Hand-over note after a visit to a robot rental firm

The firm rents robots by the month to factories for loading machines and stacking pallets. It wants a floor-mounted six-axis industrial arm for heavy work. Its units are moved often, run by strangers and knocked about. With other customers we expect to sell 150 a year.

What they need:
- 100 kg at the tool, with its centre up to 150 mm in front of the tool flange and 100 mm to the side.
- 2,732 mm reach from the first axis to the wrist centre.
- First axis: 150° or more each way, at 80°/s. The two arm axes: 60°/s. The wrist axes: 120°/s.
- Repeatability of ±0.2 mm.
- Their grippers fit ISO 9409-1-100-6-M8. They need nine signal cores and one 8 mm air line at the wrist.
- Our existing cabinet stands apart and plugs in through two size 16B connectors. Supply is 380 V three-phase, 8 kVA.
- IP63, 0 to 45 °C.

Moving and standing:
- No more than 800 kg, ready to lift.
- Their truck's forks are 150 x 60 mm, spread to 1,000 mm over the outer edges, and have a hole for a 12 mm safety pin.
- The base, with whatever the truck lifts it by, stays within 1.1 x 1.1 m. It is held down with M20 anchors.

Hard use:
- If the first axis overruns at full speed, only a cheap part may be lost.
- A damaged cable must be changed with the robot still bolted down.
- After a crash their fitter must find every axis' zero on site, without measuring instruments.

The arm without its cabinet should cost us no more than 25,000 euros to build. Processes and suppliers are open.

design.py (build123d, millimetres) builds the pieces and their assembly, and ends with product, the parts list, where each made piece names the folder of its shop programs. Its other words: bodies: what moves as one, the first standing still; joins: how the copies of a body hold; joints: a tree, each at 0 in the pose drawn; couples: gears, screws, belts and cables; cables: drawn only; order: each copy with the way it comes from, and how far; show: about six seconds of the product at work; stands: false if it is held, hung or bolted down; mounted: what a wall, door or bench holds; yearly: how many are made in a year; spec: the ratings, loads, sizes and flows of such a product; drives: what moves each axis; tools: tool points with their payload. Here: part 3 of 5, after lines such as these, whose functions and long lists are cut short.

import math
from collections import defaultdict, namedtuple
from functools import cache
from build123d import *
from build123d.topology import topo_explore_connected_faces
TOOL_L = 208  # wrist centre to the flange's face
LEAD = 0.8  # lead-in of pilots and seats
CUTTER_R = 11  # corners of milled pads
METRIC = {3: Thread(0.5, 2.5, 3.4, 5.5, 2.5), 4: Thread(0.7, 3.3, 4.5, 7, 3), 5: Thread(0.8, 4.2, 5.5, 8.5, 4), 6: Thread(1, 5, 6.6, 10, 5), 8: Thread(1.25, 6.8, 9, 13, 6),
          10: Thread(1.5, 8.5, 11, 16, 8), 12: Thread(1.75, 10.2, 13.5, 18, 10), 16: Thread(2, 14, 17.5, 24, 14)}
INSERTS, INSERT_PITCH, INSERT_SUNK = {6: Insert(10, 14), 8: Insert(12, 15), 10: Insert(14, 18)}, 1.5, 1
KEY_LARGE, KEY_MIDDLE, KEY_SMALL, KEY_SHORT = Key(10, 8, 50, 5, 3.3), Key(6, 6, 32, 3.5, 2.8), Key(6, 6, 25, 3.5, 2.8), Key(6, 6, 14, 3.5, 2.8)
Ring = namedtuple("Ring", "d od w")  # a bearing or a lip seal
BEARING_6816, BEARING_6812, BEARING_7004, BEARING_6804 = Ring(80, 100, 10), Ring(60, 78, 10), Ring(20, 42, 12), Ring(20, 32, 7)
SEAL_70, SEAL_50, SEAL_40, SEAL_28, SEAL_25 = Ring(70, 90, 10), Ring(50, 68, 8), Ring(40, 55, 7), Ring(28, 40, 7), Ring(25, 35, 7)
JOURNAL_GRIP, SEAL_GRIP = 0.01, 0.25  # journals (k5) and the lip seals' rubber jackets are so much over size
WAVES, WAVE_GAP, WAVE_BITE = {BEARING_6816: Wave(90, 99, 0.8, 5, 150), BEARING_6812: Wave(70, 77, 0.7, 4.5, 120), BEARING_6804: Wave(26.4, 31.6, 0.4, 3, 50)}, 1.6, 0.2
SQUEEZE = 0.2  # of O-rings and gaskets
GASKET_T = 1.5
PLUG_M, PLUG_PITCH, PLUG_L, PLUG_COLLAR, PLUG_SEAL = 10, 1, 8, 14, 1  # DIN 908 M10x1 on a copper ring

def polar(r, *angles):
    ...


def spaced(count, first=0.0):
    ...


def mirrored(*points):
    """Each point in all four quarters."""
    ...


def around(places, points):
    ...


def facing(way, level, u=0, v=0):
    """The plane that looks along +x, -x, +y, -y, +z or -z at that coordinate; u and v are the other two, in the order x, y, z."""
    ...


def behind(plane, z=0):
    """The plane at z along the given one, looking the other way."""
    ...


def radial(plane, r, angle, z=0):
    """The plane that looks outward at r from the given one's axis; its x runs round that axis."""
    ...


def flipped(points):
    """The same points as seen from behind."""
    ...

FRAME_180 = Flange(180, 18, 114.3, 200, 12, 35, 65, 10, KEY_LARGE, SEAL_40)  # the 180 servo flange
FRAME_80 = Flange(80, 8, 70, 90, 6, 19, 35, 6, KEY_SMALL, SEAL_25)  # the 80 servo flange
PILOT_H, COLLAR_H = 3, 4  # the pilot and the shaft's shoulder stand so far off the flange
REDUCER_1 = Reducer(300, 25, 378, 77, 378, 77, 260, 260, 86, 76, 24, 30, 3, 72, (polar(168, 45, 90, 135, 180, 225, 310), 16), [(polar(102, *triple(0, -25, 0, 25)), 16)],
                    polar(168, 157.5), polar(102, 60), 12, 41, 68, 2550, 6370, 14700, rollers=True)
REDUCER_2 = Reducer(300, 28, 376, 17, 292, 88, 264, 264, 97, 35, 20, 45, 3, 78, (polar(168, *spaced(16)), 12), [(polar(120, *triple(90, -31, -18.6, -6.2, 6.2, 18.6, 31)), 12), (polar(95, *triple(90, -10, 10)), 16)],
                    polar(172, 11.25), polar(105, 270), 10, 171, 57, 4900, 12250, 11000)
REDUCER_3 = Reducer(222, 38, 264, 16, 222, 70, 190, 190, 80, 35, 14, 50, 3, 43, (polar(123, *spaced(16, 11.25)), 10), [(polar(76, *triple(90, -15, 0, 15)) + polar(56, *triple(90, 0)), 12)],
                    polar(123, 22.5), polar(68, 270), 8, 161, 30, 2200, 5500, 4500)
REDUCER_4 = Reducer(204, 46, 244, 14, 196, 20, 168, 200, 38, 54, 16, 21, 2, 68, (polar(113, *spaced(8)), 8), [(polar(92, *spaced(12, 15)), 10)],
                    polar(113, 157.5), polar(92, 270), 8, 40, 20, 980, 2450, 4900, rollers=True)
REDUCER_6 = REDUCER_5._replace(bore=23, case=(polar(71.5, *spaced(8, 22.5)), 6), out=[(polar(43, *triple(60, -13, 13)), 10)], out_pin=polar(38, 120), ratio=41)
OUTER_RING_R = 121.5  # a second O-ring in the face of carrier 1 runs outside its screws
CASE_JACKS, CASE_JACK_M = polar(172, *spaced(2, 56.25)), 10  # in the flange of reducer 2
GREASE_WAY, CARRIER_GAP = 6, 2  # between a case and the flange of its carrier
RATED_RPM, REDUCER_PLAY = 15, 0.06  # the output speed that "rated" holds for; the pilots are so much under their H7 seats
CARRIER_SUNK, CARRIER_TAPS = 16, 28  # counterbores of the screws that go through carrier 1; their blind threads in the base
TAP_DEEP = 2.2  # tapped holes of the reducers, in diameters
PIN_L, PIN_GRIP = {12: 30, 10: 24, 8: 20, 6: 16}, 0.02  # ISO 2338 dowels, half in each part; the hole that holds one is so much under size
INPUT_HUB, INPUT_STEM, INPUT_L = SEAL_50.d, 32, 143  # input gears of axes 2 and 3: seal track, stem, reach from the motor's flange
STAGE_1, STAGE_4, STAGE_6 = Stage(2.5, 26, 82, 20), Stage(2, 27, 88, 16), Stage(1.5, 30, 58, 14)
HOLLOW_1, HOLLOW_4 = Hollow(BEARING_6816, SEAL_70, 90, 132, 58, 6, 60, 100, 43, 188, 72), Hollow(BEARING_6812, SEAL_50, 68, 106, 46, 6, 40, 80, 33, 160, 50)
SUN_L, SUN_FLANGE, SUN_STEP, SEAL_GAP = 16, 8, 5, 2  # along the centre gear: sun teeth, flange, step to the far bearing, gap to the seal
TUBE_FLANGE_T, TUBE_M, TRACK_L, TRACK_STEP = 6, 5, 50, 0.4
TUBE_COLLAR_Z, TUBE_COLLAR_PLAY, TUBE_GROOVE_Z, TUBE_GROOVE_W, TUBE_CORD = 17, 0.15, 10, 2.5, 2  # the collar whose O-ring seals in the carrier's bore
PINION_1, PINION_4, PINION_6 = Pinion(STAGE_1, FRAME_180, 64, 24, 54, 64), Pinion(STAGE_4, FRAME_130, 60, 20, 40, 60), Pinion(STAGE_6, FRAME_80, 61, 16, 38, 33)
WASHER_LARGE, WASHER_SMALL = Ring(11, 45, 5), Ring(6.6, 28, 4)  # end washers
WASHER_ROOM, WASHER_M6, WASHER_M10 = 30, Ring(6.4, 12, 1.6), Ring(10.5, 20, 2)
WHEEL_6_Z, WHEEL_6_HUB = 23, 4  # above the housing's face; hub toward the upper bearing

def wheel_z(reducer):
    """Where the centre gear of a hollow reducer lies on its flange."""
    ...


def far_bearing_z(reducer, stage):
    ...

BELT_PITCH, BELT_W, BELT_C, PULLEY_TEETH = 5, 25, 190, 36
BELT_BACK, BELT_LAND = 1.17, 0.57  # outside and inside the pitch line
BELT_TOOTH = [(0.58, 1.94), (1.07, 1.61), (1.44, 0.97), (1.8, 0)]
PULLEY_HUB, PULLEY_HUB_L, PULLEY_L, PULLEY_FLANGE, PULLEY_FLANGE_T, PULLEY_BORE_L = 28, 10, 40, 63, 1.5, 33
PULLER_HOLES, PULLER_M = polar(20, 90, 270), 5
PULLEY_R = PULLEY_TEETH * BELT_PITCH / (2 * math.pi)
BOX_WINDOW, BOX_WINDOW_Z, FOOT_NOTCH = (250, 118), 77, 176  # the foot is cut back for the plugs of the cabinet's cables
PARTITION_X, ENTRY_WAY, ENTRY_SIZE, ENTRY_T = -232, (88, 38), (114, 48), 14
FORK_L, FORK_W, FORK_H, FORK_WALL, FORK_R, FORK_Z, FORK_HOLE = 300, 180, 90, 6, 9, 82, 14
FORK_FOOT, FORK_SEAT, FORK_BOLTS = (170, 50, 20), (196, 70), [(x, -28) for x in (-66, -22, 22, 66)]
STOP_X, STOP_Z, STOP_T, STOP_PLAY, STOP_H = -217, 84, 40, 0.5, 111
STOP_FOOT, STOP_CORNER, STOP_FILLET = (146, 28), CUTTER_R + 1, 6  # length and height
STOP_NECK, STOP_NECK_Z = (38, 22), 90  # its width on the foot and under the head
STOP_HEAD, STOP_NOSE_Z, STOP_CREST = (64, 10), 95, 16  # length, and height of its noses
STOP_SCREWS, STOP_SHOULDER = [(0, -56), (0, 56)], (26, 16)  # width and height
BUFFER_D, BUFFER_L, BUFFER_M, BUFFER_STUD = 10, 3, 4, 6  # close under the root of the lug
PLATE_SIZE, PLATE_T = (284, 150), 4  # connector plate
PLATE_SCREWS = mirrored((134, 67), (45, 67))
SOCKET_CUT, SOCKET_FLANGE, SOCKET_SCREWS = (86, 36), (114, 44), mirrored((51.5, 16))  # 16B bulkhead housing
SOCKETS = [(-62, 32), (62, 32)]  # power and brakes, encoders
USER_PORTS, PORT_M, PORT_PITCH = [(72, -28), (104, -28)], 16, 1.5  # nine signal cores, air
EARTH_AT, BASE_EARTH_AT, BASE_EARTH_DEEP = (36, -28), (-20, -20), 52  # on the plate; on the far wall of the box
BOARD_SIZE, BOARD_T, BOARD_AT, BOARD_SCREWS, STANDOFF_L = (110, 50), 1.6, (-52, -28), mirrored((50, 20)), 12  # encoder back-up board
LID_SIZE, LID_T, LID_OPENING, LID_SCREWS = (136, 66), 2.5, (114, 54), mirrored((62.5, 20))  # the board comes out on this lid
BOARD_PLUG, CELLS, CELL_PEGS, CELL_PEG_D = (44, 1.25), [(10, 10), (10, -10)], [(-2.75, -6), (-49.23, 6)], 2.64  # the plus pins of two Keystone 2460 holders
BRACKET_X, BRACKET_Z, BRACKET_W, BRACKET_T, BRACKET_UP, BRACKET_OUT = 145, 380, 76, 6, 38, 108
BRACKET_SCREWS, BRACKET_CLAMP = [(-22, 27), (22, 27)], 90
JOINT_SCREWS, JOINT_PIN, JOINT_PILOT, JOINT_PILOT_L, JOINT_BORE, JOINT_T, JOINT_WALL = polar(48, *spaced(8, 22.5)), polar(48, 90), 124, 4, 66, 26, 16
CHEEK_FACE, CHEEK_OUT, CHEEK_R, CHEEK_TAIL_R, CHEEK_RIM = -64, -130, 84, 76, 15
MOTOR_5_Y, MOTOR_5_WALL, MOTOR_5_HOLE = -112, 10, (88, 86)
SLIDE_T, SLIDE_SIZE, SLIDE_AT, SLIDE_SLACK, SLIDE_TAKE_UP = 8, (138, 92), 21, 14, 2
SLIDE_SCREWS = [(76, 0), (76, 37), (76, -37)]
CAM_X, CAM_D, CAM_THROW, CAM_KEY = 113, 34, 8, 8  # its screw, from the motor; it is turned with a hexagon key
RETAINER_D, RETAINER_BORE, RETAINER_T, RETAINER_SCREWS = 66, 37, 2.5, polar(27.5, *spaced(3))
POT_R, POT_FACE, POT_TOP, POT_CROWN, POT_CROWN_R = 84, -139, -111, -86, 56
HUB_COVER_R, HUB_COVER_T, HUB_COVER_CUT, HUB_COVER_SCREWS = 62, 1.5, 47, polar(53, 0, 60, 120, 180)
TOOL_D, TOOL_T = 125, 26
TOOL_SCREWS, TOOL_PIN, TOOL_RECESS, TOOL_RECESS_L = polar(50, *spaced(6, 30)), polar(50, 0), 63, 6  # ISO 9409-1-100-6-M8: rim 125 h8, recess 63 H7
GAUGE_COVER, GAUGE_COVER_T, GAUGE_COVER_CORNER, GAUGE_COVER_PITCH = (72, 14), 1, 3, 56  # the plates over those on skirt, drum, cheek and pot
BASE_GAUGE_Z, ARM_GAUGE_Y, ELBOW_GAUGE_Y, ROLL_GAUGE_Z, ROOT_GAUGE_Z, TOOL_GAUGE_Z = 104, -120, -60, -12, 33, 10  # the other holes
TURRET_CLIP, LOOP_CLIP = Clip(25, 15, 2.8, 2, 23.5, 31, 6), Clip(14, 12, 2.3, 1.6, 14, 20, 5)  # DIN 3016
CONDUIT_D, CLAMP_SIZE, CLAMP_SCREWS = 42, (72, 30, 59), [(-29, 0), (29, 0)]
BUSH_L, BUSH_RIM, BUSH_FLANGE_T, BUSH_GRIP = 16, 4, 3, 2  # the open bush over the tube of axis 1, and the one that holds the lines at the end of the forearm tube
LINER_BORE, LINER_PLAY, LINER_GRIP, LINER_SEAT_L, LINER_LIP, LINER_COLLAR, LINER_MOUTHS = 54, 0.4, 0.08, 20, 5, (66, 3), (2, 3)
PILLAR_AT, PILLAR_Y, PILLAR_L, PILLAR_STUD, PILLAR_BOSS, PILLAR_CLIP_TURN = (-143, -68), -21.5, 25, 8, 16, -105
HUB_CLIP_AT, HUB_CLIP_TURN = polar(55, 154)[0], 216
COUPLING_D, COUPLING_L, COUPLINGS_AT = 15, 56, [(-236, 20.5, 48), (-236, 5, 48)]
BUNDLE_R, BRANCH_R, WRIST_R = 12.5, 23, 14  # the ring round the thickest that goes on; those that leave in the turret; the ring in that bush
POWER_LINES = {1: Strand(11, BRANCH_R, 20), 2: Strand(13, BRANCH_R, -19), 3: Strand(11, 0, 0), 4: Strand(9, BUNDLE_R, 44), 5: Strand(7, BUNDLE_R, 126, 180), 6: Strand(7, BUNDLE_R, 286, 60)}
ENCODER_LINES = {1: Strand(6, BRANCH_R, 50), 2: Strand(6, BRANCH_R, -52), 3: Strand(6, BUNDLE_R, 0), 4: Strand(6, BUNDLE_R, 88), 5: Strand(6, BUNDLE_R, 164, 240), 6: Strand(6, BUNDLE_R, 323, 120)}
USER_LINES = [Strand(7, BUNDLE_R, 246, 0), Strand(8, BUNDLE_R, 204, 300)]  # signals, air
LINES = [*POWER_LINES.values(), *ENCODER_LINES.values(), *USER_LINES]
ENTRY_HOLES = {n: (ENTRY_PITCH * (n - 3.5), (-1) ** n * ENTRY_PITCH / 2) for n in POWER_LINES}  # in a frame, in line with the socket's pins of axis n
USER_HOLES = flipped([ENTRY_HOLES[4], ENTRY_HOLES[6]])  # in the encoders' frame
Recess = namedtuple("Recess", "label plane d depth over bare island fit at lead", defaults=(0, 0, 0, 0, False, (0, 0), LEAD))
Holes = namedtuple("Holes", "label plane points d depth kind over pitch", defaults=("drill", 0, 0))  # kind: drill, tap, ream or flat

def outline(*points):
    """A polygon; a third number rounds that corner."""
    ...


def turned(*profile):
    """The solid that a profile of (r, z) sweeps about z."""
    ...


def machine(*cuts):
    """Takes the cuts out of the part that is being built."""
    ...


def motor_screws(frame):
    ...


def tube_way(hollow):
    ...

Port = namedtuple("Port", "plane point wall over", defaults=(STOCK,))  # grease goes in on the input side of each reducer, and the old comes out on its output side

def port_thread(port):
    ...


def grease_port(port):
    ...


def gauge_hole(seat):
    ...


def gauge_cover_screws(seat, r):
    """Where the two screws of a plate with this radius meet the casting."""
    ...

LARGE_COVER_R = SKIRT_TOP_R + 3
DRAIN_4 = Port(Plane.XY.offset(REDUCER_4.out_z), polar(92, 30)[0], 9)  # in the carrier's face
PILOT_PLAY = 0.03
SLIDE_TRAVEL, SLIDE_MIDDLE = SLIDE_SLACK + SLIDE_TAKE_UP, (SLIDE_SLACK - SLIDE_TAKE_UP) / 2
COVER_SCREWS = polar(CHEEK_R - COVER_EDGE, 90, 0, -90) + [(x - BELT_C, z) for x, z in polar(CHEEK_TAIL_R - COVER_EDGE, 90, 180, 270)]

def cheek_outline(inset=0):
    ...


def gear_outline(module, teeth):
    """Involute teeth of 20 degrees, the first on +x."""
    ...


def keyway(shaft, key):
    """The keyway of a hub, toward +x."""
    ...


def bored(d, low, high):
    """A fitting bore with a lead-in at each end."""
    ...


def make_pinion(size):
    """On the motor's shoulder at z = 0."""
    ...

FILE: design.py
def make_pinion_1():
    return make_pinion(PINION_1)


def make_pinion_4():
    return make_pinion(PINION_4)


def make_pinion_6():
    return make_pinion(PINION_6)


def wheel_holes(stage, hollow):
    top, points = Plane.XY.offset(stage.width), polar(hollow.circle, *spaced(6))
    return [Holes("screws", top, points, METRIC[hollow.m].clear, stage.width + 1), Holes("counterbores", top, points, 11, hollow.m + 1, "flat")]


def make_centre_gear(stage, hollow):
    with BuildPart() as wheel:
        extrude(gear_outline(stage.module, stage.wheel), stage.width)
        add(bored(hollow.seat, 0, stage.width), mode=Mode.SUBTRACT)
        machine(*wheel_holes(stage, hollow))
    return wheel.part


def make_centre_gear_1():
    return make_centre_gear(STAGE_1, HOLLOW_1)


def make_centre_gear_4():
    return make_centre_gear(STAGE_4, HOLLOW_4)


WHEEL_6_HUB_D = 25


def make_input_wheel_6():
    length = STAGE_6.width + WHEEL_6_HUB
    with BuildPart() as wheel:
        extrude(gear_outline(STAGE_6.module, STAGE_6.wheel), STAGE_6.width)
        add(turned((0, 0), (WHEEL_6_HUB_D / 2 + 3, 0), (WHEEL_6_HUB_D / 2 + 3, length - 1), (WHEEL_6_HUB_D / 2 + 1, length - 1), (WHEEL_6_HUB_D / 2 + 1, length), (0, length)))
        add(bored(BEARING_6804.d, 0, length), mode=Mode.SUBTRACT)
        extrude(keyway(BEARING_6804.d, KEY_SHORT), length, mode=Mode.SUBTRACT)
    return wheel.part


# ================================================================ turned pieces
def washer_profile(size):
    return [(size.d / 2, 0), (size.od / 2, 0), (size.od / 2, size.w - 0.5), (size.od / 2 - 0.5, size.w), (size.d / 2, size.w)]


def make_large_end_washer():
    return turned(*washer_profile(WASHER_LARGE))


@cache
def make_small_end_washer():
    return turned(*washer_profile(WASHER_SMALL))


def tube_holes(hollow):
    return Holes("screws", behind(Plane.XY), polar(hollow.tube_circle, *spaced(4, 45)), METRIC[TUBE_M].clear, TUBE_FLANGE_T + 1)


def tube_collar(reducer):
    """Radius of the collar, and of the floor of its groove."""
    return (reducer.bore - TUBE_COLLAR_PLAY) / 2, reducer.bore / 2 - TUBE_CORD * (1 - SQUEEZE)


def make_cable_tube(reducer, hollow):
    """The lip seal runs on its far end; both mouths are broken for the cables."""
    (collar, floor), low, high = tube_collar(reducer), TUBE_GROOVE_Z, TUBE_GROOVE_Z + TUBE_GROOVE_W
    bore, r, flange, end = hollow.tube_bore / 2, hollow.seal.d / 2, (hollow.tube_flange - PILOT_PLAY) / 2, hollow.tube_l
    with BuildPart() as tube:
        add(turned((bore + 1.5, 0), (flange, 0), (flange, TUBE_FLANGE_T - 0.5), (flange - 0.5, TUBE_FLANGE_T), (collar, TUBE_FLANGE_T), (collar, low), (floor, low), (floor, high), (collar, high),
                   (collar, TUBE_COLLAR_Z), (r + TRACK_STEP, TUBE_COLLAR_Z + 4), (r + TRACK_STEP, end - TRACK_L), (r + TRACK_STEP / 3, end - TRACK_L + 1), (r, end - TRACK_L + 1),
                   (r, end - 4), (r - 1.5, end), (bore + 1.5, end), (bore, end - 1.5), (bore, 1.5)))
        machine(tube_holes(hollow))
    return tube.part


def make_cable_tube_1():
    return make_cable_tube(REDUCER_1, HOLLOW_1)


def make_cable_tube_4():
    return make_cable_tube(REDUCER_4, HOLLOW_4)


def make_tube_liner():
    """Along cable tube 1; it is pressed in at the top, and stands out of both mouths with a round lip."""
    bore, r, seat, (collar, thick), top = LINER_BORE / 2, (HOLLOW_1.tube_bore - LINER_PLAY) / 2, (HOLLOW_1.tube_bore + LINER_GRIP) / 2, LINER_COLLAR, HOLLOW_1.tube_l
    return turned((bore, -LINER_LIP, LINER_MOUTHS[0]), (r, -LINER_LIP), (r, top - LINER_SEAT_L - 2), (seat, top - LINER_SEAT_L), (seat, top), (collar / 2, top), (collar / 2, top + thick), (bore, top + thick, LINER_MOUTHS[1]))


TOOL_BACK = TOOL_L + POT_FACE - TOOL_T  # along reducer 6
TOOL_SEAT, TOOL_SUNK = REDUCER_6.out_z - TOOL_BACK, 11
TOOL_FACE = Plane.XY.offset(TOOL_T)
VENT_6 = Port(TOOL_FACE.offset(-TOOL_RECESS_L - 4.5), (0, 0), 10.5, 4.5)  # its plug lies under the floor of the recess
TOOL_FRONT_HOLES = [Holes("carrier screws", TOOL_FACE, REDUCER_6.out[0][0], METRIC[10].clear, TOOL_T - TOOL_SEAT + 1), Holes("counterbores", TOOL_FACE, REDUCER_6.out[0][0], 17, TOOL_SUNK, "flat"),
                    Holes("tool screws", TOOL_FACE, TOOL_SCREWS, 8, 12, "tap"), Holes("tool pin", TOOL_FACE, TOOL_PIN, 8, 10, "ream"), *grease_port(VENT_6)]
TOOL_BACK_HOLES = [Holes("carrier dowel", behind(Plane.XY, TOOL_SEAT), flipped(REDUCER_6.out_pin), REDUCER_6.pin, PIN_L[REDUCER_6.pin] / 2 + 1, "ream")]
TOOL_RIM_R = (TOOL_D - PILOT_PLAY) / 2
TOOL_GAUGE_HOLE = gauge_hole(radial(Plane.XY, TOOL_RIM_R, 0, TOOL_GAUGE_Z))


def make_tool_flange():
    """Its face is ISO 9409-1-100-6-M8."""
    seat, r, recess = REDUCER_6.out_d / 2, TOOL_RIM_R, TOOL_RECESS / 2
    with BuildPart() as flange:
        add(turned((0, TOOL_SEAT), (seat, TOOL_SEAT), (seat, LEAD), (seat + LEAD, 0), (r - LEAD, 0), (r, LEAD), (r, TOOL_T - LEAD), (r - LEAD, TOOL_T), (recess + LEAD, TOOL_T), (recess, TOOL_T - LEAD),
                   (recess, TOOL_T - TOOL_RECESS_L), (0, TOOL_T - TOOL_RECESS_L)))
        machine(*TOOL_FRONT_HOLES, *TOOL_BACK_HOLES, TOOL_GAUGE_HOLE)
    return flange.part


# ================================================================ sawn and milled pieces
FORK_PIN_HOLE = Holes("hole for the fork's pin", facing("+z", FORK_H / 2, 0, FORK_W / 2), [(0, 0)], FORK_HOLE, FORK_H + 1)
FORK_FOOT_HOLES = Holes("bolts", Plane.XY.offset(FORK_FOOT[2]), FORK_BOLTS, METRIC[16].clear, FORK_FOOT[2] + 1)


@cache
def make_fork_pocket():
    """Its wall at y = 0 leans on the base."""
    with BuildPart() as pocket:
        with BuildSketch(facing("+x", 0, FORK_W / 2, 0)):
            RectangleRounded(FORK_W, FORK_H, FORK_R)
            RectangleRounded(FORK_W - 2 * FORK_WALL, FORK_H - 2 * FORK_WALL, FORK_R - FORK_WALL, mode=Mode.SUBTRACT)
        extrude(amount=FORK_L / 2, both=True)
        machine(FORK_PIN_HOLE)
    return pocket.part


@cache
def make_fork_foot():
    """On z = 0; its edge at y = 0 is welded to the pocket, with a fillet of 5 above and into the groove of the pocket's corner below."""
    with BuildPart() as foot:
        Box(*FORK_FOOT, align=(Align.CENTER, Align.MAX, Align.MIN))
        machine(FORK_FOOT_HOLES)
    return foot.part


STOP_SIDE = facing("+x", -STOP_T / 2)
BUFFER_SEATS = [facing(way, side * STOP_HEAD[0] / 2, 0, STOP_NOSE_Z + STOP_HEAD[1] / 2) for way, side in (("+y", 1), ("-y", -1))]
STOP_FOOT_HOLES = Holes("screws", behind(Plane.XY), STOP_SCREWS, METRIC[16].clear, STOP_FOOT[1] + 1)
STOP_HEAD_HOLES = [Holes("stud of the buffer", seat, [(0, 0)], BUFFER_M, BUFFER_STUD + 2, "tap") for seat in BUFFER_SEATS]


def stop_outline():
    """Foot, neck and head; the head stands out so far that the lug clears the neck while this bends, and falls off so that it clears the turret."""
    (foot, foot_h), (low, high), (head, nose) = STOP_FOOT, STOP_NECK, STOP_HEAD
    half = [(foot / 2, 0), (foot / 2, foot_h), (low / 2, foot_h, STOP_FILLET), (high / 2, STOP_NECK_Z, STOP_FILLET), (head / 2, STOP_NOSE_Z), (head / 2, STOP_NOSE_Z + nose), (STOP_CREST / 2, STOP_H)]
    return outline(*half, *[(-y, *rest) for y, *rest in half[::-1]])


def make_stop_block():
    with BuildPart() as block:
        extrude(STOP_SIDE * stop_outline(), STOP_T)
        fillet(block.edges().filter_by(Axis.Z).group_by(Axis.Z)[0], STOP_CORNER)
        machine(STOP_FOOT_HOLES, *STOP_HEAD_HOLES)
    return block.part


# ================================================================ sheet pieces, each on its own z = 0
def plate(sketch, thickness, *cuts):
    with BuildPart() as sheet:
        extrude(sketch, thickness)
        machine(*cuts)
    return sheet.part


def through(thickness, label, points, d, kind):
    return Holes(label, Plane.XY.offset(thickness), points, d, thickness + 2, kind)

PLATE_HOLES = [through(PLATE_T, "screws of the sockets", around(SOCKETS, SOCKET_SCREWS), 4, "tap"), through(PLATE_T, "screws of the lid", around([BOARD_AT], LID_SCREWS), 4, "tap")]


def connector_plate_outline():
    with BuildSketch() as flat:
        RectangleRounded(*PLATE_SIZE, 8)
        with Locations(*SOCKETS):
            RectangleRounded(*SOCKET_CUT, 2, mode=Mode.SUBTRACT)
        with Locations(BOARD_AT):
            RectangleRounded(*LID_OPENING, 2, mode=Mode.SUBTRACT)
        for points, d in ((PLATE_SCREWS, METRIC[5].clear), (USER_PORTS, PORT_M + 0.5), ([EARTH_AT], METRIC[6].clear)):
            with Locations(*points):
                Circle(d / 2, mode=Mode.SUBTRACT)
    return flat.sketch


def make_connector_plate():
    return plate(connector_plate_outline(), PLATE_T, *PLATE_HOLES)


def connector_gasket_outline():
    with BuildSketch() as flat:
        RectangleRounded(*PLATE_SIZE, 8)
        RectangleRounded(*BOX_WINDOW, CUTTER_R, mode=Mode.SUBTRACT)
        with Locations(*PLATE_SCREWS):
            Circle(METRIC[5].clear / 2, mode=Mode.SUBTRACT)
    return flat.sketch


def make_connector_gasket():
    return plate(connector_gasket_outline(), GASKET_T)


def lid_outline(gasket=False):
    with BuildSketch() as flat:
        RectangleRounded(*LID_SIZE, 6)
        with Locations(*LID_SCREWS):
            Circle(METRIC[4].clear / 2, mode=Mode.SUBTRACT)
        if gasket:
            RectangleRounded(*LID_OPENING, 2, mode=Mode.SUBTRACT)
        else:
            with Locations(*BOARD_SCREWS):
                Circle(METRIC[3].clear / 2, mode=Mode.SUBTRACT)
    return flat.sketch


def make_battery_lid():
    return plate(lid_outline(), LID_T)


def make_lid_gasket():
    return plate(lid_outline(gasket=True), GASKET_T)


def cover_gasket_outline():
    with BuildSketch() as flat:
        add(cheek_outline(1))
        add(cheek_outline(CHEEK_RIM), mode=Mode.SUBTRACT)
        with Locations(*COVER_SCREWS):
            Circle(METRIC[5].clear / 2, mode=Mode.SUBTRACT)
    return flat.sketch


def make_cover_gasket():
    return plate(cover_gasket_outline(), GASKET_T)


SLIDE_HOLES = [Holes("screws of motor 5", behind(Plane.XY), motor_screws(FRAME_80), 6, SLIDE_T + 2, "tap")]
SLIDE_PILOT = Recess("pilot of motor 5", behind(Plane.XY), FRAME_80.pilot, SLIDE_T + 0.5, bare=FRAME_80.pilot - 2, fit=True)


def motor_plate_outline():
    with BuildSketch() as flat:
        with Locations((SLIDE_AT, 0)):
            RectangleRounded(*SLIDE_SIZE, CUTTER_R + 2)
        Circle(SLIDE_PILOT.bare / 2, mode=Mode.SUBTRACT)
        with Locations(*around(SLIDE_SCREWS, [(-SLIDE_MIDDLE, 0)])):
            SlotCenterToCenter(SLIDE_TRAVEL, METRIC[6].clear, mode=Mode.SUBTRACT)
    return flat.sketch


def make_motor_plate():
    return plate(motor_plate_outline(), SLIDE_T, SLIDE_PILOT, *SLIDE_HOLES)


def cam_outline():
    """Its screw is at the origin, and its highest point toward +x."""
    with BuildSketch() as flat:
        with Locations((CAM_THROW, 0)):
            Circle(CAM_D / 2)
        Circle(METRIC[6].clear / 2, mode=Mode.SUBTRACT)
        with Locations((2 * CAM_THROW - 2, 0)):
            RegularPolygon(CAM_KEY / 2 + 0.15, 6, major_radius=False, mode=Mode.SUBTRACT)
    return flat.sketch


def make_tension_cam():
    return plate(cam_outline(), SLIDE_T)


def retainer_outline():
    with BuildSketch() as flat:
        Circle(RETAINER_D / 2)
        Circle(RETAINER_BORE / 2, mode=Mode.SUBTRACT)
        with Locations(*RETAINER_SCREWS):
            Circle(METRIC[4].clear / 2, mode=Mode.SUBTRACT)
    return flat.sketch


def make_bearing_retainer():
    return plate(retainer_outline(), RETAINER_T)


def hub_cover_outline():
    with BuildSketch() as flat:
        Circle(HUB_COVER_R)
        with Locations((0, HUB_COVER_CUT + HUB_COVER_R)):
            Rectangle(3 * HUB_COVER_R, 2 * HUB_COVER_R, mode=Mode.SUBTRACT)
        fillet(flat.vertices().group_by(Axis.Y)[-1], 6)
        with Locations(*flipped(HUB_COVER_SCREWS)):
            Circle(METRIC[4].clear / 2, mode=Mode.SUBTRACT)
        with Locations(HUB_CLIP_AT):
            Circle(METRIC[LOOP_CLIP.m].clear / 2, mode=Mode.SUBTRACT)
    return flat.sketch


def make_hub_cover():
    return plate(hub_cover_outline(), HUB_COVER_T)


def make_gauge_cover(r):
    """Rolled; the middle of its hollow face is the origin."""
    (length, width), t = GAUGE_COVER, GAUGE_COVER_T
    axis, arc = Axis((0, 0, -r), (0, 1, 0)), math.degrees(length / (r + t / 2))
    with BuildPart() as cover:
        revolve((Plane.YZ * outline((-width / 2, 0), (width / 2, 0), (width / 2, t), (-width / 2, t))).rotate(axis, -arc / 2), axis, arc)
        fillet(cover.edges().sort_by(SortBy.LENGTH)[:4], GAUGE_COVER_CORNER)
        machine(*[Holes("screw", plane.offset(t), [(0, 0)], METRIC[3].clear, 2 * t, "flat", t) for plane in gauge_cover_screws(Plane.XY, r)])
    return cover.part


@cache
def make_large_gauge_cover():
    return make_gauge_cover(LARGE_COVER_R)


@cache
def make_small_gauge_cover():
    return make_gauge_cover(CHEEK_R)


BRACKET_UNDER = Plane((0, 0, BRACKET_CLAMP), x_dir=(1, 0, 0), z_dir=(0, -1, 0))
BRACKET_HOLES = [Holes("screws of the clamp", BRACKET_UNDER, CLAMP_SCREWS, 6, BRACKET_T + 2, "tap")]


def make_conduit_bracket():
    """Bent once; its short leg lies on z = 0."""
    t = BRACKET_T
    with BuildPart() as bracket:
        extrude(Plane.YZ * outline((0, 0, 2 * t), (BRACKET_UP, 0), (BRACKET_UP, t), (t, t, t), (t, BRACKET_OUT), (0, BRACKET_OUT)), BRACKET_W / 2, both=True)
        machine(through(t, "screws", BRACKET_SCREWS, METRIC[6].clear, "drill"), *BRACKET_HOLES)
    return bracket.part


def make_backup_board():
    with BuildSketch() as flat:
        Rectangle(*BOARD_SIZE)
        with Locations(*BOARD_SCREWS):
            Circle(1.6, mode=Mode.SUBTRACT)
        with Locations(*around(CELLS, CELL_PEGS)):
            Circle(CELL_PEG_D / 2, mode=Mode.SUBTRACT)
    return plate(flat.sketch, BOARD_T)


# ================================================================ bought: motors; the flange's face is z = 0, the shaft points to +z, the sockets to +y
AIR_GAP, RUNNING = 0.5, 0.05


def motor_bores(motor):
    """Radius of the journals, of the rotor's magnets and of the brake."""
    return motor.frame.seal.d / 2, round(0.27 * motor.frame.size), round(0.36 * motor.frame.size)


def socket_seats(motor):
    """Power and brake on the body, encoder on the cap."""
    aside, lift = 0.16 * motor.cap * (motor.cap == motor.frame.size), 3
    return [Plane((x, y + lift, z), x_dir=(1, 0, 0), z_dir=(0, 1, 0)) for x, y, z in ((aside, motor.frame.size / 2 - 1, motor.brake_l / 2 + 2 - motor.body_l), (-aside, motor.cap / 2 - 1, -motor.body_l - motor.cap_l / 2))]


def socket_barrel(motor):
    return motor.socket / 2


def add_socket(motor, seat):
    with BuildPart() as socket:
        Box(motor.socket + 5, motor.socket + 5, 6, align=(Align.CENTER, Align.CENTER, Align.MAX))
        Cylinder(motor.socket / 2, socket_barrel(motor), align=(Align.CENTER, Align.CENTER, Align.MIN))
    return seat.location * socket.part


def motor_body_outline(size, frame, fins):
    """Square, with its corners drawn in so that a straight driver reaches the flange's screws."""
    half, notch = size / 2 - 1, motor_screws(frame)[0][0] - METRIC[frame.m].head / 2 - 1.5
    with BuildSketch() as body:
        RectangleRounded(2 * half, 2 * half, 0.12 * size)
        if notch < half:
            with Locations(*mirrored((notch + size / 2, notch + size / 2))):
                RectangleRounded(size, size, METRIC[frame.m].head / 2, mode=Mode.SUBTRACT)
        with Locations(*[(side * half, k * 14) for side in (1, -1) for k in range(-fins, fins + 1) if fins]):
            Rectangle(6, 6, mode=Mode.SUBTRACT)
        with Locations(*[(k * 14, -half) for k in range(-fins, fins + 1) if fins]):
            Rectangle(6, 6, mode=Mode.SUBTRACT)
    return body.sketch


@cache
def make_motor_stator(motor):
    frame, (journal, magnets, brake) = motor.frame, motor_bores(motor)
    wall, rear = motor.brake_l - motor.body_l, -motor.body_l
    with BuildPart() as stator:
        with BuildSketch():
            RectangleRounded(frame.size, frame.size, 30 if frame is FRAME_180 else frame.size / 13)
            with Locations(*motor_screws(frame)):
                Circle(METRIC[frame.m].clear / 2, mode=Mode.SUBTRACT)
        extrude(amount=-frame.t)
        extrude(Plane.XY.offset(-frame.t) * motor_body_outline(frame.size, frame, 3 * (frame is FRAME_180)), -wall - frame.t, dir=(0, 0, -1))
        extrude(Plane.XY.offset(wall) * motor_body_outline(frame.size, frame, 0), motor.brake_l, dir=(0, 0, -1))
        add(turned((0, 0), ((frame.pilot - PILOT_PLAY) / 2, 0), ((frame.pilot - PILOT_PLAY) / 2, PILOT_H - 0.5), (frame.pilot / 2 - 0.5, PILOT_H), (0, PILOT_H)))
        add(add_socket(motor, socket_seats(motor)[0]))
        add(turned((0, PILOT_H), (journal + RUNNING, PILOT_H), (journal + RUNNING, -frame.t - 6), (magnets + AIR_GAP, -frame.t - 6), (magnets + AIR_GAP, wall + 10), (journal + RUNNING, wall + 10), (journal + RUNNING, wall),
                   (brake, wall), (brake, rear + 5), (8, rear + 5), (8, rear), (0, rear)), mode=Mode.SUBTRACT)
        machine(Recess("seat of the oil seal", Plane.XY.offset(PILOT_H), frame.seal.od, frame.seal.w))
    return stator.part


def key_middle(frame):
    return frame.shaft_l - 3 - frame.key.l / 2


def key_seat(shaft, key, z):
    """The floor of a shaft's keyway, which looks toward +x."""
    return Plane((shaft / 2 - key.sunk, 0, z), x_dir=(0, 0, 1), z_dir=(1, 0, 0))


def cut_keyway(shaft, key, z):
    with BuildSketch() as slot:
        SlotOverall(key.l, key.b)
    extrude(key_seat(shaft, key, z) * slot.sketch, key.h, mode=Mode.SUBTRACT)


def shaft_end_hole(end, m):
    return Holes("end of the shaft", end, [(0, 0)], m, 2.6 * m, "tap")


@cache
def make_motor_rotor(motor):
    frame, (journal, magnets, brake) = motor.frame, motor_bores(motor)
    r, wall, rear = frame.shaft / 2 - PILOT_PLAY / 2, motor.brake_l - motor.body_l, -motor.body_l
    with BuildPart() as rotor:
        add(turned((0, frame.shaft_l), (r - 1, frame.shaft_l), (r, frame.shaft_l - 1), (r, COLLAR_H), (journal, COLLAR_H), (journal, -frame.t - 6 - RUNNING), (journal + 3, -frame.t - 6 - RUNNING), (journal + 3, -frame.t - 12), (magnets, -frame.t - 12),
                   (magnets, wall + 16), (journal + 3, wall + 16), (journal + 3, wall + 10 + RUNNING), (journal, wall + 10 + RUNNING), (journal, rear + 8), (5, rear + 8), (5, rear - 12), (0, rear - 12)))
        cut_keyway(frame.shaft, frame.key, key_middle(frame))
        machine(shaft_end_hole(Plane.XY.offset(frame.shaft_l), frame.end_m))
    return rotor.part


@cache
def make_motor_brake(motor):
    """Coil body, armature and end plate round the rotor's hub."""
    (journal, _, brake), top = motor_bores(motor), motor.brake_l - motor.body_l
    r, inner, low = brake - 2, journal + 1, 8 - motor.body_l
    return turned((inner, top), (r, top), (r, low + 8), (r - 4, low + 8), (r - 4, low + 4), (r, low + 4), (r, low), (inner, low))


@cache
def make_motor_encoder(motor):
    rear = -motor.body_l
    return turned((5.2, rear), (22, rear), (22, rear - 22), (0, rear - 22), (0, rear - 13), (5.2, rear - 13))


@cache
def make_motor_cap(motor):
    with BuildPart() as cap:
        extrude(Plane.XY.offset(-motor.body_l) * motor_body_outline(motor.cap, motor.frame, 0), motor.cap_l, dir=(0, 0, -1))
        chamfer(cap.edges().group_by(Axis.Z)[0], 1)
        add(add_socket(motor, socket_seats(motor)[1]))
        machine(Recess("room for the encoder", Plane.XY.offset(-motor.body_l), 0.75 * motor.cap, motor.cap_l - 4))
    return cap.part


def plug_outlet(motor):
    """Where the cable leaves an angled plug, toward its +x."""
    return 1.5 * motor.socket, 0, 1.1 * motor.socket


@cache
def make_motor_plug(motor):
    d, (reach, _, high) = motor.socket, plug_outlet(motor)
    with BuildPart() as plug:
        add(turned((d / 2, 0), (0.62 * d, 0), (0.62 * d, 0.55 * d), (0.53 * d, 0.6 * d), (0.53 * d, high + 0.53 * d, 0.3 * d), (0, high + 0.53 * d), (0, socket_barrel(motor) + 0.5), (d / 2, socket_barrel(motor) + 0.5)))
        add(facing("+x", 0, 0, high).location * turned((0, 0), (0.42 * d, 0), (0.42 * d, 0.65 * reach), (0.5 * d, 0.65 * reach), (0.5 * d, 0.9 * reach), (0.4 * d, reach), (0, reach)))
    return plug.part


# ================================================================ bought: reducers
def race_levels(reducer):
    """Where the two main bearings begin."""
    rear = 4 - reducer.pilot_l
    return rear, rear + reducer.race + reducer.discs


def cord_groove(reducer):
    """Depth and width of the O-rings' grooves."""
    return (1 - SQUEEZE) * reducer.cord, 1.35 * reducer.cord


OUTPUT_SEAL = (6, 7)  # radial height, width
DRAIN_1 = Port(radial(Plane.XY, REDUCER_1.flange / 2 - 1, -110, 63), (0, 0), 9, 1)  # in the case, between the lower main bearing and the seal


def hollow_of(reducer):
    return HOLLOW_1 if reducer is REDUCER_1 else HOLLOW_4 if reducer is REDUCER_4 else None


def make_reducer_case(reducer):
    bore, pilot, (deep, wide), middle = reducer.carrier / 2 + 1, (reducer.pilot - REDUCER_PLAY) / 2, cord_groove(reducer), -reducer.pilot_l / 2
    race, seal, end = (reducer.carrier + reducer.race) / 2, reducer.carrier / 2 + OUTPUT_SEAL[0], reducer.nose_l
    nose = [(reducer.nose / 2, reducer.flange_t), (reducer.nose / 2, end - 1), (reducer.nose / 2 - 1, end)] if end > reducer.flange_t else []
    races = [point for z in race_levels(reducer)[::-1] for point in ((bore, z + reducer.race), (race, z + reducer.race), (race, z), (bore, z))]
    points, m = reducer.case
    with BuildPart() as case:
        add(turned((bore, -reducer.pilot_l), (pilot - 1, -reducer.pilot_l), (pilot, 1 - reducer.pilot_l), (pilot, middle - wide / 2), (reducer.pilot / 2 - deep, middle - wide / 2), (reducer.pilot / 2 - deep, middle + wide / 2),
                   (pilot, middle + wide / 2), (pilot, 0), (reducer.flange / 2 - 0.5, 0), (reducer.flange / 2, 0.5), (reducer.flange / 2, reducer.flange_t - 1), (reducer.flange / 2 - 1, reducer.flange_t), *nose,
                   (seal, end), (seal, end - OUTPUT_SEAL[1] - 1), (bore, end - OUTPUT_SEAL[1] - 1), *races))
        if reducer is REDUCER_1:  # the screws come down through the turret
            machine(Holes("case screws", behind(Plane.XY), flipped(points), m, TAP_DEEP * m, "tap"), Holes("dowel", behind(Plane.XY), flipped(reducer.case_pin), reducer.pin, PIN_L[reducer.pin] / 2, "flat"),
                    *grease_port(DRAIN_1), Holes("way for the grease", DRAIN_1.plane, [DRAIN_1.point], GREASE_WAY, reducer.flange / 2 - bore))
        else:
            top = Plane.XY.offset(reducer.flange_t)
            machine(Holes("case screws", top, points, METRIC[m].clear, reducer.flange_t, "flat"), Holes("dowel", top, reducer.case_pin, reducer.pin, reducer.flange_t, "flat"))
        if reducer is REDUCER_2:
            machine(Holes("jacking holes", top, CASE_JACKS, CASE_JACK_M, reducer.flange_t, "flat"))
    return case.part


def carrier_taps(reducer):
    face, hollow = Plane.XY.offset(reducer.out_z), hollow_of(reducer)
    flange_t = reducer.out_d > reducer.carrier and reducer.out_z - reducer.nose_l - CARRIER_GAP  # a flange that stands out over the case is tapped through
    taps = [Holes("output screws", face, points, m, flange_t or TAP_DEEP * m, "tap") for points, m in reducer.out if reducer is not REDUCER_1]
    return taps + ([Holes("screws of the cable tube", face.offset(-TUBE_FLANGE_T), tube_holes(hollow).points, TUBE_M, 12, "tap")] if hollow else [])


def make_reducer_carrier(reducer):
    r, groove, out, (deep, wide), hollow = reducer.carrier / 2, (reducer.carrier - reducer.race) / 2 - RUNNING, (reducer.out_d - REDUCER_PLAY) / 2, cord_groove(reducer), hollow_of(reducer)
    races = [point for z in race_levels(reducer) for point in ((r, z - RUNNING), (groove, z - RUNNING), (groove, z + reducer.race + RUNNING), (r, z + reducer.race + RUNNING))]
    face, rear, step = Plane.XY.offset(reducer.out_z), behind(Plane.XY, -reducer.pilot_l), reducer.nose_l + CARRIER_GAP
    with BuildPart() as carrier:
        add(turned((reducer.bore / 2, -reducer.pilot_l), (r, -reducer.pilot_l), *races, (r, step), (out, step), (out, reducer.out_z - LEAD), (out - LEAD, reducer.out_z), (reducer.bore / 2, reducer.out_z)))
        machine(*carrier_taps(reducer), Holes("dowel", face, reducer.out_pin, reducer.pin, PIN_L[reducer.pin] / 2, "flat"), Recess("O-ring groove", face, 2 * reducer.ring_r + wide, deep, island=2 * reducer.ring_r - wide))
        if bearing := hollow.bearing if hollow else BEARING_6804 if reducer is REDUCER_6 else None:
            machine(Recess("bearing seat", rear, bearing.od, bearing.w, fit=True), Recess("relief", rear, bearing.od - 5, bearing.w + 1))
        if hollow:
            machine(Recess("seat of the cable tube", face, hollow.tube_flange, TUBE_FLANGE_T, fit=True))
        if reducer is REDUCER_1:  # the screws go through it into the base; the grease round them stays between the two O-rings of its face
            points, m = reducer.out[0]
            machine(Holes("screws", rear, flipped(points), m + 1, reducer.pilot_l + reducer.out_z, "flat"), Holes("counterbores", rear, flipped(points), METRIC[m].head + 2, CARRIER_SUNK, "flat"),
                    Recess("outer O-ring groove", face, 2 * OUTER_RING_R + wide, deep, island=2 * OUTER_RING_R - wide))
        if reducer is REDUCER_4:  # from the drain plug to the front main bearing
            (x, y), way_z = DRAIN_4.point, reducer.out_z - DRAIN_4.wall - 1
            angle = math.degrees(math.atan2(y, x))
            machine(port_thread(DRAIN_4), Holes("way for the grease", radial(Plane.XY, math.hypot(x, y), angle, way_z), [(0, 0)], GREASE_WAY, math.hypot(x, y) - groove),
                    Holes("way for the grease", Plane.XY.offset(way_z), polar(groove, angle), GREASE_WAY, way_z))
        if reducer is REDUCER_2 or reducer is REDUCER_3:
            machine(Recess("room for the input gear's hub", rear, INPUT_HUB + 6, reducer.pilot_l + 12))
    return carrier.part


@cache
def make_main_bearing(d, b, rollers=False):
    """Angular contact: two rings and the balls or taper rollers between them, on z = 0."""
    r = d / 2
    with BuildPart() as bearing:
        with BuildSketch(Plane.XZ):
            add([outline((r - b / 2, 0), (r + 0.1 * b, 0), (r - 0.32 * b, b), (r - b / 2, b)), outline((r + b / 2, b), (r - 0.1 * b, b), (r + 0.32 * b, 0), (r + b / 2, 0))])
            with Locations((r, b / 2)):
                if rollers:
                    Rectangle(0.5 * b, 0.7 * b, rotation=23)
                else:
                    Circle(0.3 * b)
        revolve(axis=Axis.Z)
    return bearing.part


@cache
def make_lip_seal(size):
    """Air side on z = 0; the lip is drawn free, into its shaft."""
    r, h, w = size.d / 2, (size.od + SEAL_GRIP - size.d) / 2, size.w
    return turned(*[(r + a * h, b * w) for a, b in ((0.93, 0), (1, 0.1), (1, 0.9), (0.93, 1), (0.76, 1), (0.72, 0.28), (0.35, 0.28), (0.4, 0.85), (0.25, 0.95), (-0.12, 0.76), (-0.12, 0.68), (0.2, 0.28), (0.22, 0))])


def make_output_seal(reducer):
    return make_lip_seal(Ring(reducer.carrier, reducer.carrier + 2 * OUTPUT_SEAL[0], OUTPUT_SEAL[1]))


def make_o_ring(middle_r, cord):
    with BuildPart() as ring:
        Torus(middle_r, cord / 2)
    return ring.part


def make_sized_ring(bore, cord):
    return make_o_ring((bore + cord) / 2, cord)


def make_pilot_ring(reducer):
    return make_o_ring(reducer.pilot / 2 - cord_groove(reducer)[0] + reducer.cord / 2, reducer.cord)


def make_face_ring(reducer):
    return make_o_ring(reducer.ring_r, reducer.cord)


def make_wave_washer(size):
    """Three waves; its lower crests lie on z = 0, and the upper ones are drawn into the ring that they press on."""
    rise = (WAVE_GAP + WAVE_BITE - size.t) / 2
    rims = [Edge.make_spline([(*polar(d / 2, a)[0], rise + rise * math.cos(math.radians(3 * a))) for a in spaced(36)], periodic=True) for d in (size.d, size.od)]
    with BuildPart() as washer:
        extrude(Face.make_surface_from_curves(*rims), size.t, dir=(0, 0, 1))
    return washer.part


def sun_taps(reducer, stage, hollow):
    return Holes("screws of the centre gear", behind(Plane.XY, wheel_z(reducer)), wheel_holes(stage, hollow)[0].points, hollow.m, SUN_FLANGE, "tap")


def make_sun_gear(reducer, stage, hollow):
    """The sleeve whose teeth drive the cranks of a hollow reducer; it carries the centre gear."""
    b, rear, flange, far = hollow.bearing, -reducer.pilot_l, wheel_z(reducer), far_bearing_z(reducer, stage)
    bore, journal, seat, teeth = hollow.seal.d / 2 + 1.5, (b.d + JOURNAL_GRIP) / 2, (hollow.seat - PILOT_PLAY) / 2, b.od / 2 + 1
    with BuildPart() as sun:
        add(turned((bore, rear + b.w), (journal - 0.5, rear + b.w), (journal, rear + b.w - 0.5), (journal, rear), (journal + 3, rear), (journal + 3, rear - 1), (teeth, rear - 1), (teeth, rear - SUN_L), (hollow.flange / 2, rear - SUN_L), (hollow.flange / 2, flange),
                   (seat, flange), (seat, far + 1), (journal + 3, far), (journal, far), (journal, far - b.w + 0.5), (journal - 0.5, far - b.w), (bore, far - b.w)))
        machine(sun_taps(reducer, stage, hollow))
    return sun.part


def make_input_gear():
    """Axes 2 and 3: sits on the motor's shaft, measured from the motor's flange."""
    frame = FRAME_180
    hub, floor, hole = INPUT_HUB / 2, frame.shaft_l + 2, METRIC[frame.end_m].clear / 2
    with BuildPart() as gear:
        add(turned((frame.shaft / 2 + 0.5, COLLAR_H), (hub, COLLAR_H), (hub, floor + 3), (hub - 2, floor + 8), (INPUT_STEM / 2, floor + 8), (INPUT_STEM / 2, INPUT_L - 1), (INPUT_STEM / 2 - 1, INPUT_L), (hole, INPUT_L), (hole, floor),
                   (frame.shaft / 2, floor), (frame.shaft / 2, COLLAR_H + 0.5)))
        extrude(keyway(frame.shaft, frame.key), floor, mode=Mode.SUBTRACT)
    return gear.part


PULLEY_5_Z = MOTOR_5_Y - COLLAR_H - CHEEK_FACE  # along reducer 5: where the pulley's hub meets the bearings
INPUT_5_END = PULLEY_5_Z + COLLAR_H - FRAME_80.shaft_l


def make_input_shaft_5():
    r, journal, shoulder = (FRAME_80.shaft - PILOT_PLAY) / 2, (BEARING_7004.d + JOURNAL_GRIP) / 2, PULLEY_5_Z + 2 * BEARING_7004.w
    with BuildPart() as shaft:
        add(turned((0, INPUT_5_END), (r - 1, INPUT_5_END), (r, INPUT_5_END + 1), (r, PULLEY_5_Z + 0.3), (journal, PULLEY_5_Z + 0.8), (journal, shoulder), (SEAL_25.d / 2, shoulder), (SEAL_25.d / 2, 36), (SEAL_25.d / 2 - 1.5, 40), (0, 40)))
        cut_keyway(FRAME_80.shaft, KEY_SMALL, PULLEY_5_Z + COLLAR_H - key_middle(FRAME_80))
        machine(shaft_end_hole(behind(Plane.XY, INPUT_5_END), FRAME_80.end_m))
    return shaft.part


WHEEL_6_KEY = -WHEEL_6_Z - (STAGE_6.width + WHEEL_6_HUB) / 2


def make_input_shaft_6():
    r, top, rear = (BEARING_6804.d + JOURNAL_GRIP) / 2, -WHEEL_6_Z - STAGE_6.width - WHEEL_6_HUB - BEARING_6804.w, -REDUCER_6.pilot_l
    with BuildPart() as shaft:
        add(turned((0, top), (r - 0.5, top), (r, top + 0.5), (r, -WHEEL_6_Z), (r + 2.5, -WHEEL_6_Z), (r + 2.5, rear), (r, rear), (r, 39), (r - 1, 40), (0, 40)))
        cut_keyway(BEARING_6804.d, KEY_SHORT, WHEEL_6_KEY)
    return shaft.part


# ================================================================ bought: standard parts
def bearing_rings(size):
    """Radius of the balls' circle, and of a ball."""
    return (size.d + size.od) / 4, (size.od - size.d) / 8


@cache
def make_outer_ring(size):
    """With its row of balls."""
    pitch, ball = bearing_rings(size)
    with BuildPart() as ring:
        add(turned((pitch + 0.7 * ball, 0), (size.od / 2 - 0.3, 0), (size.od / 2, 0.3), (size.od / 2, size.w - 0.3), (size.od / 2 - 0.3, size.w), (pitch + 0.7 * ball, size.w)))
        with Locations((0, 0, size.w / 2)):
            Torus(pitch, ball)
    return ring.part


@cache
def make_angular_outer_ring(size):
    """Its back is on z = 0; at its front the shoulder is cut away."""
    pitch, ball = bearing_rings(size)
    with BuildPart() as ring:
        add(make_outer_ring(size))
        add(turned((pitch + ball / 2, size.w / 2 + ball), (pitch + ball, size.w / 2 + ball), (pitch + ball, size.w), (pitch + ball / 2, size.w)), mode=Mode.SUBTRACT)
    return ring.part


@cache
def make_inner_ring(size):
    pitch, ball = bearing_rings(size)
    with BuildPart() as ring:
        add(turned((size.d / 2 + 0.3, 0), (pitch - 0.7 * ball, 0), (pitch - 0.7 * ball, size.w), (size.d / 2 + 0.3, size.w), (size.d / 2, size.w - 0.3), (size.d / 2, 0.3)))
        with Locations((0, 0, size.w / 2)):
            Torus(pitch, ball + RUNNING, mode=Mode.SUBTRACT)
    return ring.part


def hexagon(across_flats, low, high, mode=Mode.ADD):
    with BuildSketch() as shape:
        RegularPolygon(across_flats / 2, 6, major_radius=False)
    extrude(Plane.XY.offset(low) * shape.sketch, high - low, mode=mode)


@cache
def make_cap_screw(m, length):
    """ISO 4762."""
    head = METRIC[m].head / 2
    with BuildPart() as screw:
        add(turned((0, -length), (m / 2 - 0.4, -length), (m / 2, 0.4 - length), (m / 2, 0), (head, 0), (head, 0.9 * m), (head - 0.1 * m, m), (0, m)))
        hexagon(METRIC[m].key, 0.45 * m, m, Mode.SUBTRACT)
    return screw.part


@cache
def make_button_screw(m, length):
    """ISO 7380: its head doesn't chafe the cables that pass over it."""
    with BuildPart() as screw:
        add(turned((0, -length), (0.4 * m, -length), (m / 2, 0.1 * m - length), (m / 2, 0), (0.95 * m, 0), (0.95 * m, 0.1 * m), (0.75 * m, 0.4 * m, 0.75 * m), (0.4 * m, 0.55 * m), (0, 0.55 * m)))
        hexagon((m + 1) / 2, 0.22 * m, 0.55 * m, Mode.SUBTRACT)
    return screw.part


FORK_BOLT_L = 40


@cache
def make_fork_bolt():
    """ISO 4017 M16."""
    with BuildPart() as bolt:
        add(turned((0, -FORK_BOLT_L), (7, -FORK_BOLT_L), (8, 1 - FORK_BOLT_L), (8, 0), (0, 0)))
        hexagon(24, 0, 10)
    return bolt.part


@cache
def make_thread_insert(m):
    """Its top lies on z = 0."""
    d, length = INSERTS[m]
    return turned((m / 2, -length), (d / 2 - LEAD, -length), (d / 2, LEAD - length), (d / 2, 0), (m / 2, 0))


@cache
def make_nut(m, across_flats, height):
    with BuildPart() as nut:
        hexagon(across_flats, 0, height)
        Cylinder(m / 2, 3 * height, mode=Mode.SUBTRACT)
    return nut.part


@cache
def make_dowel(d):
    """ISO 2338."""
    return turned((0, 0), (0.4 * d, 0), (d / 2, 1), (d / 2, PIN_L[d] - 1), (0.4 * d, PIN_L[d]), (0, PIN_L[d]))


@cache
def make_key(key):
    with BuildPart() as part:
        with BuildSketch():
            SlotOverall(key.l, key.b)
        extrude(amount=key.h)
    return part.part


@cache
def make_grease_plug():
    """Its sealing ring lies on z = 0."""
    with BuildPart() as plug:
        add(turned((0, PLUG_SEAL - PLUG_L), (PLUG_M / 2 - 0.7, PLUG_SEAL - PLUG_L), (PLUG_M / 2, PLUG_SEAL - PLUG_L + 0.7), (PLUG_M / 2, 0), (PLUG_COLLAR / 2, 0), (PLUG_COLLAR / 2, PLUG_SEAL + 3), (0, PLUG_SEAL + 3)))
        hexagon(5, -1, PLUG_SEAL + 3, Mode.SUBTRACT)
    return plug.part


def belt_point(s, h):
    """The point s along the loop from the top of the first pulley, h outside the pitch line."""
    turn = math.pi * PULLEY_R
    way = 1 if s < BELT_C + turn else -1
    s %= BELT_C + turn
    angle = max(s - BELT_C, 0) / PULLEY_R
    return BELT_C / 2 + way * (min(s, BELT_C) - BELT_C / 2 + (PULLEY_R + h) * math.sin(angle)), way * (PULLEY_R + h) * math.cos(angle)


def make_belt():
    """Round pulleys at the origin and at x = BELT_C."""
    half = [(u, -BELT_LAND - depth) for u, depth in BELT_TOOTH]
    inside = [belt_point((k + 0.5) * BELT_PITCH + u, h) for k in range(PULLEY_TEETH + 2 * BELT_C // BELT_PITCH) for u, h in [(-u, h) for u, h in half[::-1]] + half]
    with BuildSketch() as back:
        with Locations((BELT_C / 2, 0)):
            SlotCenterToCenter(BELT_C, 2 * (PULLEY_R + BELT_BACK))
    with BuildPart() as belt:
        extrude(Face(back.face().outer_wire(), [Wire.make_polygon(inside)]), BELT_W / 2, dir=(0, 0, 1), both=True)
    return belt.part


PULLER_TAPS = Holes("threads for a puller", Plane.XY.offset(PULLEY_L), PULLER_HOLES, PULLER_M, 12, "tap")


@cache
def make_pulley():
    """Its hub is on z = 0; the end washer lies in its far end."""
    r, low, high = PULLEY_R - BELT_LAND, PULLEY_HUB_L + PULLEY_FLANGE_T, PULLEY_L - PULLEY_FLANGE_T
    with BuildPart() as pulley:
        with BuildSketch(Plane.XY.offset(low)):
            Circle(r)
            with PolarLocations(r, PULLEY_TEETH, 180 / PULLEY_TEETH):
                add(outline((0.3, 1.85), (-1.4, 1.5), (-2.16, 0.65), (-2.16, -0.65), (-1.4, -1.5), (0.3, -1.85)), mode=Mode.SUBTRACT)
        extrude(amount=high - low)
        add([turned((0, 0), (PULLEY_HUB / 2 - 1, 0), (PULLEY_HUB / 2, 1), (PULLEY_HUB / 2, PULLEY_HUB_L), (PULLEY_FLANGE / 2, PULLEY_HUB_L), (PULLEY_FLANGE / 2, low), (0, low)),
             turned((0, high), (PULLEY_FLANGE / 2, high), (PULLEY_FLANGE / 2, PULLEY_L), (0, PULLEY_L))])
        add(bored(FRAME_80.shaft, 0, PULLEY_BORE_L), mode=Mode.SUBTRACT)
        extrude(keyway(FRAME_80.shaft, KEY_SMALL), PULLEY_BORE_L, mode=Mode.SUBTRACT)
        machine(Recess("washer room", Plane.XY.offset(PULLEY_L), WASHER_ROOM, PULLEY_L - PULLEY_BORE_L), PULLER_TAPS)
    return pulley.part


CLAMP_EARS = 39  # height of the screws' seats


@cache
def make_conduit_clamp():
    """On z = 0; the conduit runs along y, at half its height."""
    (w, length, h), r = CLAMP_SIZE, CONDUIT_D / 2
    with BuildPart() as clamp:
        with BuildSketch(Plane.XZ):
            add(outline((-w / 2, 0), (w / 2, 0), (w / 2, CLAMP_EARS), (r + 2.5, CLAMP_EARS), (r + 2.5, h - 7), (r - 5, h), (5 - r, h), (-r - 2.5, h - 7), (-r - 2.5, CLAMP_EARS), (-w / 2, CLAMP_EARS)))
            with Locations((0, h / 2)):
                Circle(r + 0.5, mode=Mode.SUBTRACT)
        extrude(amount=length / 2, both=True)
        machine(Holes("screws", Plane.XY.offset(CLAMP_EARS), CLAMP_SCREWS, METRIC[6].clear, CLAMP_EARS, "flat"))
    return clamp.part


@cache
def make_cable_clip(size):
    """Band and liner; its screw is on the z axis, and the cables run along y."""
    r = size.d / 2 + size.wall
    with BuildPart() as clip:
        with BuildSketch(Plane.XZ):
            add(outline((-size.screw, 0), (size.end - size.screw, 0), (size.end - size.screw, size.legs), (-size.screw, size.legs)))
            with Locations((-size.screw, r)):
                Circle(r)
                Circle(size.d / 2, mode=Mode.SUBTRACT)
        extrude(amount=size.w / 2, both=True)
        machine(through(size.legs, "screw", [(0, 0)], METRIC[size.m].clear, "flat"))
    return clip.part


PILLAR_TAP = Holes("screw", Plane.XY.offset(PILLAR_L), [(0, 0)], LOOP_CLIP.m, 11, "tap")


def make_pillar():
    with BuildPart() as pillar:
        hexagon(8, 0, PILLAR_L)
        Cylinder(LOOP_CLIP.m / 2, PILLAR_STUD, align=(Align.CENTER, Align.CENTER, Align.MAX))
        machine(PILLAR_TAP)
    return pillar.part


def bush_profile(hole):
    """Its flange lies on z = 0."""
    r, flange = (hole + BUSH_GRIP) / 2, hole / 2 + BUSH_RIM
    return [(r - 3, -BUSH_L), (r, 5 - BUSH_L), (r, 0), (flange, 0), (flange, BUSH_FLANGE_T)]


def make_turret_bush():
    return turned((LINER_BORE / 2, -BUSH_L, 3), *bush_profile(tube_way(HOLLOW_1)), (LINER_BORE / 2, BUSH_FLANGE_T, 10))

def make_cable_bush():
    with BuildPart() as bush:
        add(turned((0, -BUSH_L), *bush_profile(JOINT_BORE), (0, BUSH_FLANGE_T)))
        machine(*[Holes("line", Plane.XY.offset(BUSH_FLANGE_T), polar(WRIST_R, line.wrist), line.d, BUSH_L + BUSH_FLANGE_T, "flat") for line in LINES if line.wrist is not None])
    return bush.part


@cache
def make_coupling():
    """Along z from 0."""
    r, end, nut = COUPLING_D / 2, COUPLING_L, COUPLING_L / 2 - 7
    half = [(0, 0), (r - 2.5, 0), (r - 1, 6), (r - 1, nut), (r, nut)]
    return turned(*half, *[(x, end - z) for x, z in half[::-1]])


def make_entry_frame(lines):
    """On z = 0."""
    with BuildPart() as frame:
        with BuildSketch():
            RectangleRounded(*ENTRY_SIZE, 4)
        extrude(amount=ENTRY_T)
        machine(through(ENTRY_T, "screws", SOCKET_SCREWS, METRIC[4].clear, "flat"), *[through(ENTRY_T, "line", [point], line.d, "flat") for line, point in lines])
    return frame.part


def make_power_entry():
    return make_entry_frame(zip(POWER_LINES.values(), ENTRY_HOLES.values()))


def make_encoder_entry():
    return make_entry_frame(zip([*ENCODER_LINES.values(), *USER_LINES], [*ENTRY_HOLES.values(), *USER_HOLES]))


@cache
def make_buffer():
    return turned((0, -BUFFER_STUD), (BUFFER_M / 2, -BUFFER_STUD), (BUFFER_M / 2, 0), (BUFFER_D / 2, 0), (BUFFER_D / 2, BUFFER_L, 1.5), (0, BUFFER_L))


SOCKET_T, SOCKET_OUT, SOCKET_IN = 4, 28, 14


@cache
def make_harness_socket():
    """A 16B bulkhead housing with its insert and locking studs; its flange lies on z = 0."""
    with BuildPart() as socket:
        for size, corner, low, high in ((SOCKET_FLANGE, 4, 0, SOCKET_T), ((SOCKET_CUT[0] + 7, SOCKET_FLANGE[1] - 1), 5, SOCKET_T, SOCKET_OUT), ((SOCKET_CUT[0] - 2, SOCKET_CUT[1] - 2), 2, -SOCKET_IN, 0)):
            with BuildSketch(Plane.XY.offset(low)):
                RectangleRounded(*size, corner)
            extrude(amount=high - low)
        with BuildSketch(Plane.XY.offset(SOCKET_OUT)):
            RectangleRounded(*SOCKET_CUT, 2)
        extrude(amount=-10, mode=Mode.SUBTRACT)
        with Locations(*[(x, 0, SOCKET_OUT - 9) for x in (-25, 25)]):
            Cylinder(3, SOCKET_FLANGE[1] + 9, rotation=(90, 0, 0))
        machine(Holes("screws", Plane.XY.offset(SOCKET_T), SOCKET_SCREWS, METRIC[4].clear, SOCKET_T, "flat"))
    return socket.part


PORT_L = 14


@cache
def make_user_port(bore, floor):
    """A socket or an air union that screws in; its shoulder is z = 0."""
    with BuildPart() as port:
        add(turned((0, -PORT_L), (PORT_M / 2, -PORT_L), (PORT_M / 2, 13), (PORT_M / 2 - 1, 14), (0, 14)))
        hexagon(19, 0, 5)
        machine(Recess("mouth", Plane.XY.offset(14), bore, floor))
    return port.part


@cache
def make_standoff():
    with BuildPart() as standoff:
        hexagon(5.5, 0, STANDOFF_L)
        machine(through(STANDOFF_L, "screws", [(0, 0)], 3, "flat"))
    return standoff.part


@cache
def make_washer(size):
    """Plain, serrated, or the steel ring of a bonded seal."""
    return turned((size.d / 2, 0), (size.od / 2, 0), (size.od / 2, size.w), (size.d / 2, size.w))


LUG_T, LUG_L = 1, 24


@cache
def make_earth_lug():
    """Its barrel points to +x."""
    with BuildPart() as lug:
        with BuildSketch():
            Circle(WASHER_M6.od / 2)
            Rectangle(LUG_L / 2, 5, align=(Align.MIN, Align.CENTER))
            Circle(WASHER_M6.d / 2, mode=Mode.SUBTRACT)
        extrude(amount=LUG_T)
        add(facing("+x", 10, 0, 3.2).location * turned((0, 0), (3.2, 0), (3.2, LUG_L - 10), (0, LUG_L - 10)))
    return lug.part

# ================================================================ where each copy stands, in the order of assembly
# Screws are class 12.9, and tightened as 8.8 where they bear on aluminium or go into it without an insert. Those of the reducers, the motors, the stop block and the forearm's joint, the thread inserts, and the studs
# of buffers and pillar are set with thread locker; those that pass through the connector plate and its lid, with thread sealant. Dowels are set with retaining compound.
PLACES, BODIES, JOINS = defaultdict(list), defaultdict(list), []
LINKS = ["base", "turret", "upper arm", "elbow", "forearm", "wrist", "flange"]


def on(frame, plane, points=((0, 0),), z=0, turn=0):
    """Places on a plane of a link."""
    return [frame * plane.location * Pos(x, y, z) * Rot(0, 0, turn) for x, y in points]


def spot(place, *point):
    return [round(v, 3) for v in (place * Pos(*point)).position]


def heading(place, way=(0, 0, 1)):
    return [round(v, 6) for v in (place * Pos(*way)).position - place.position]
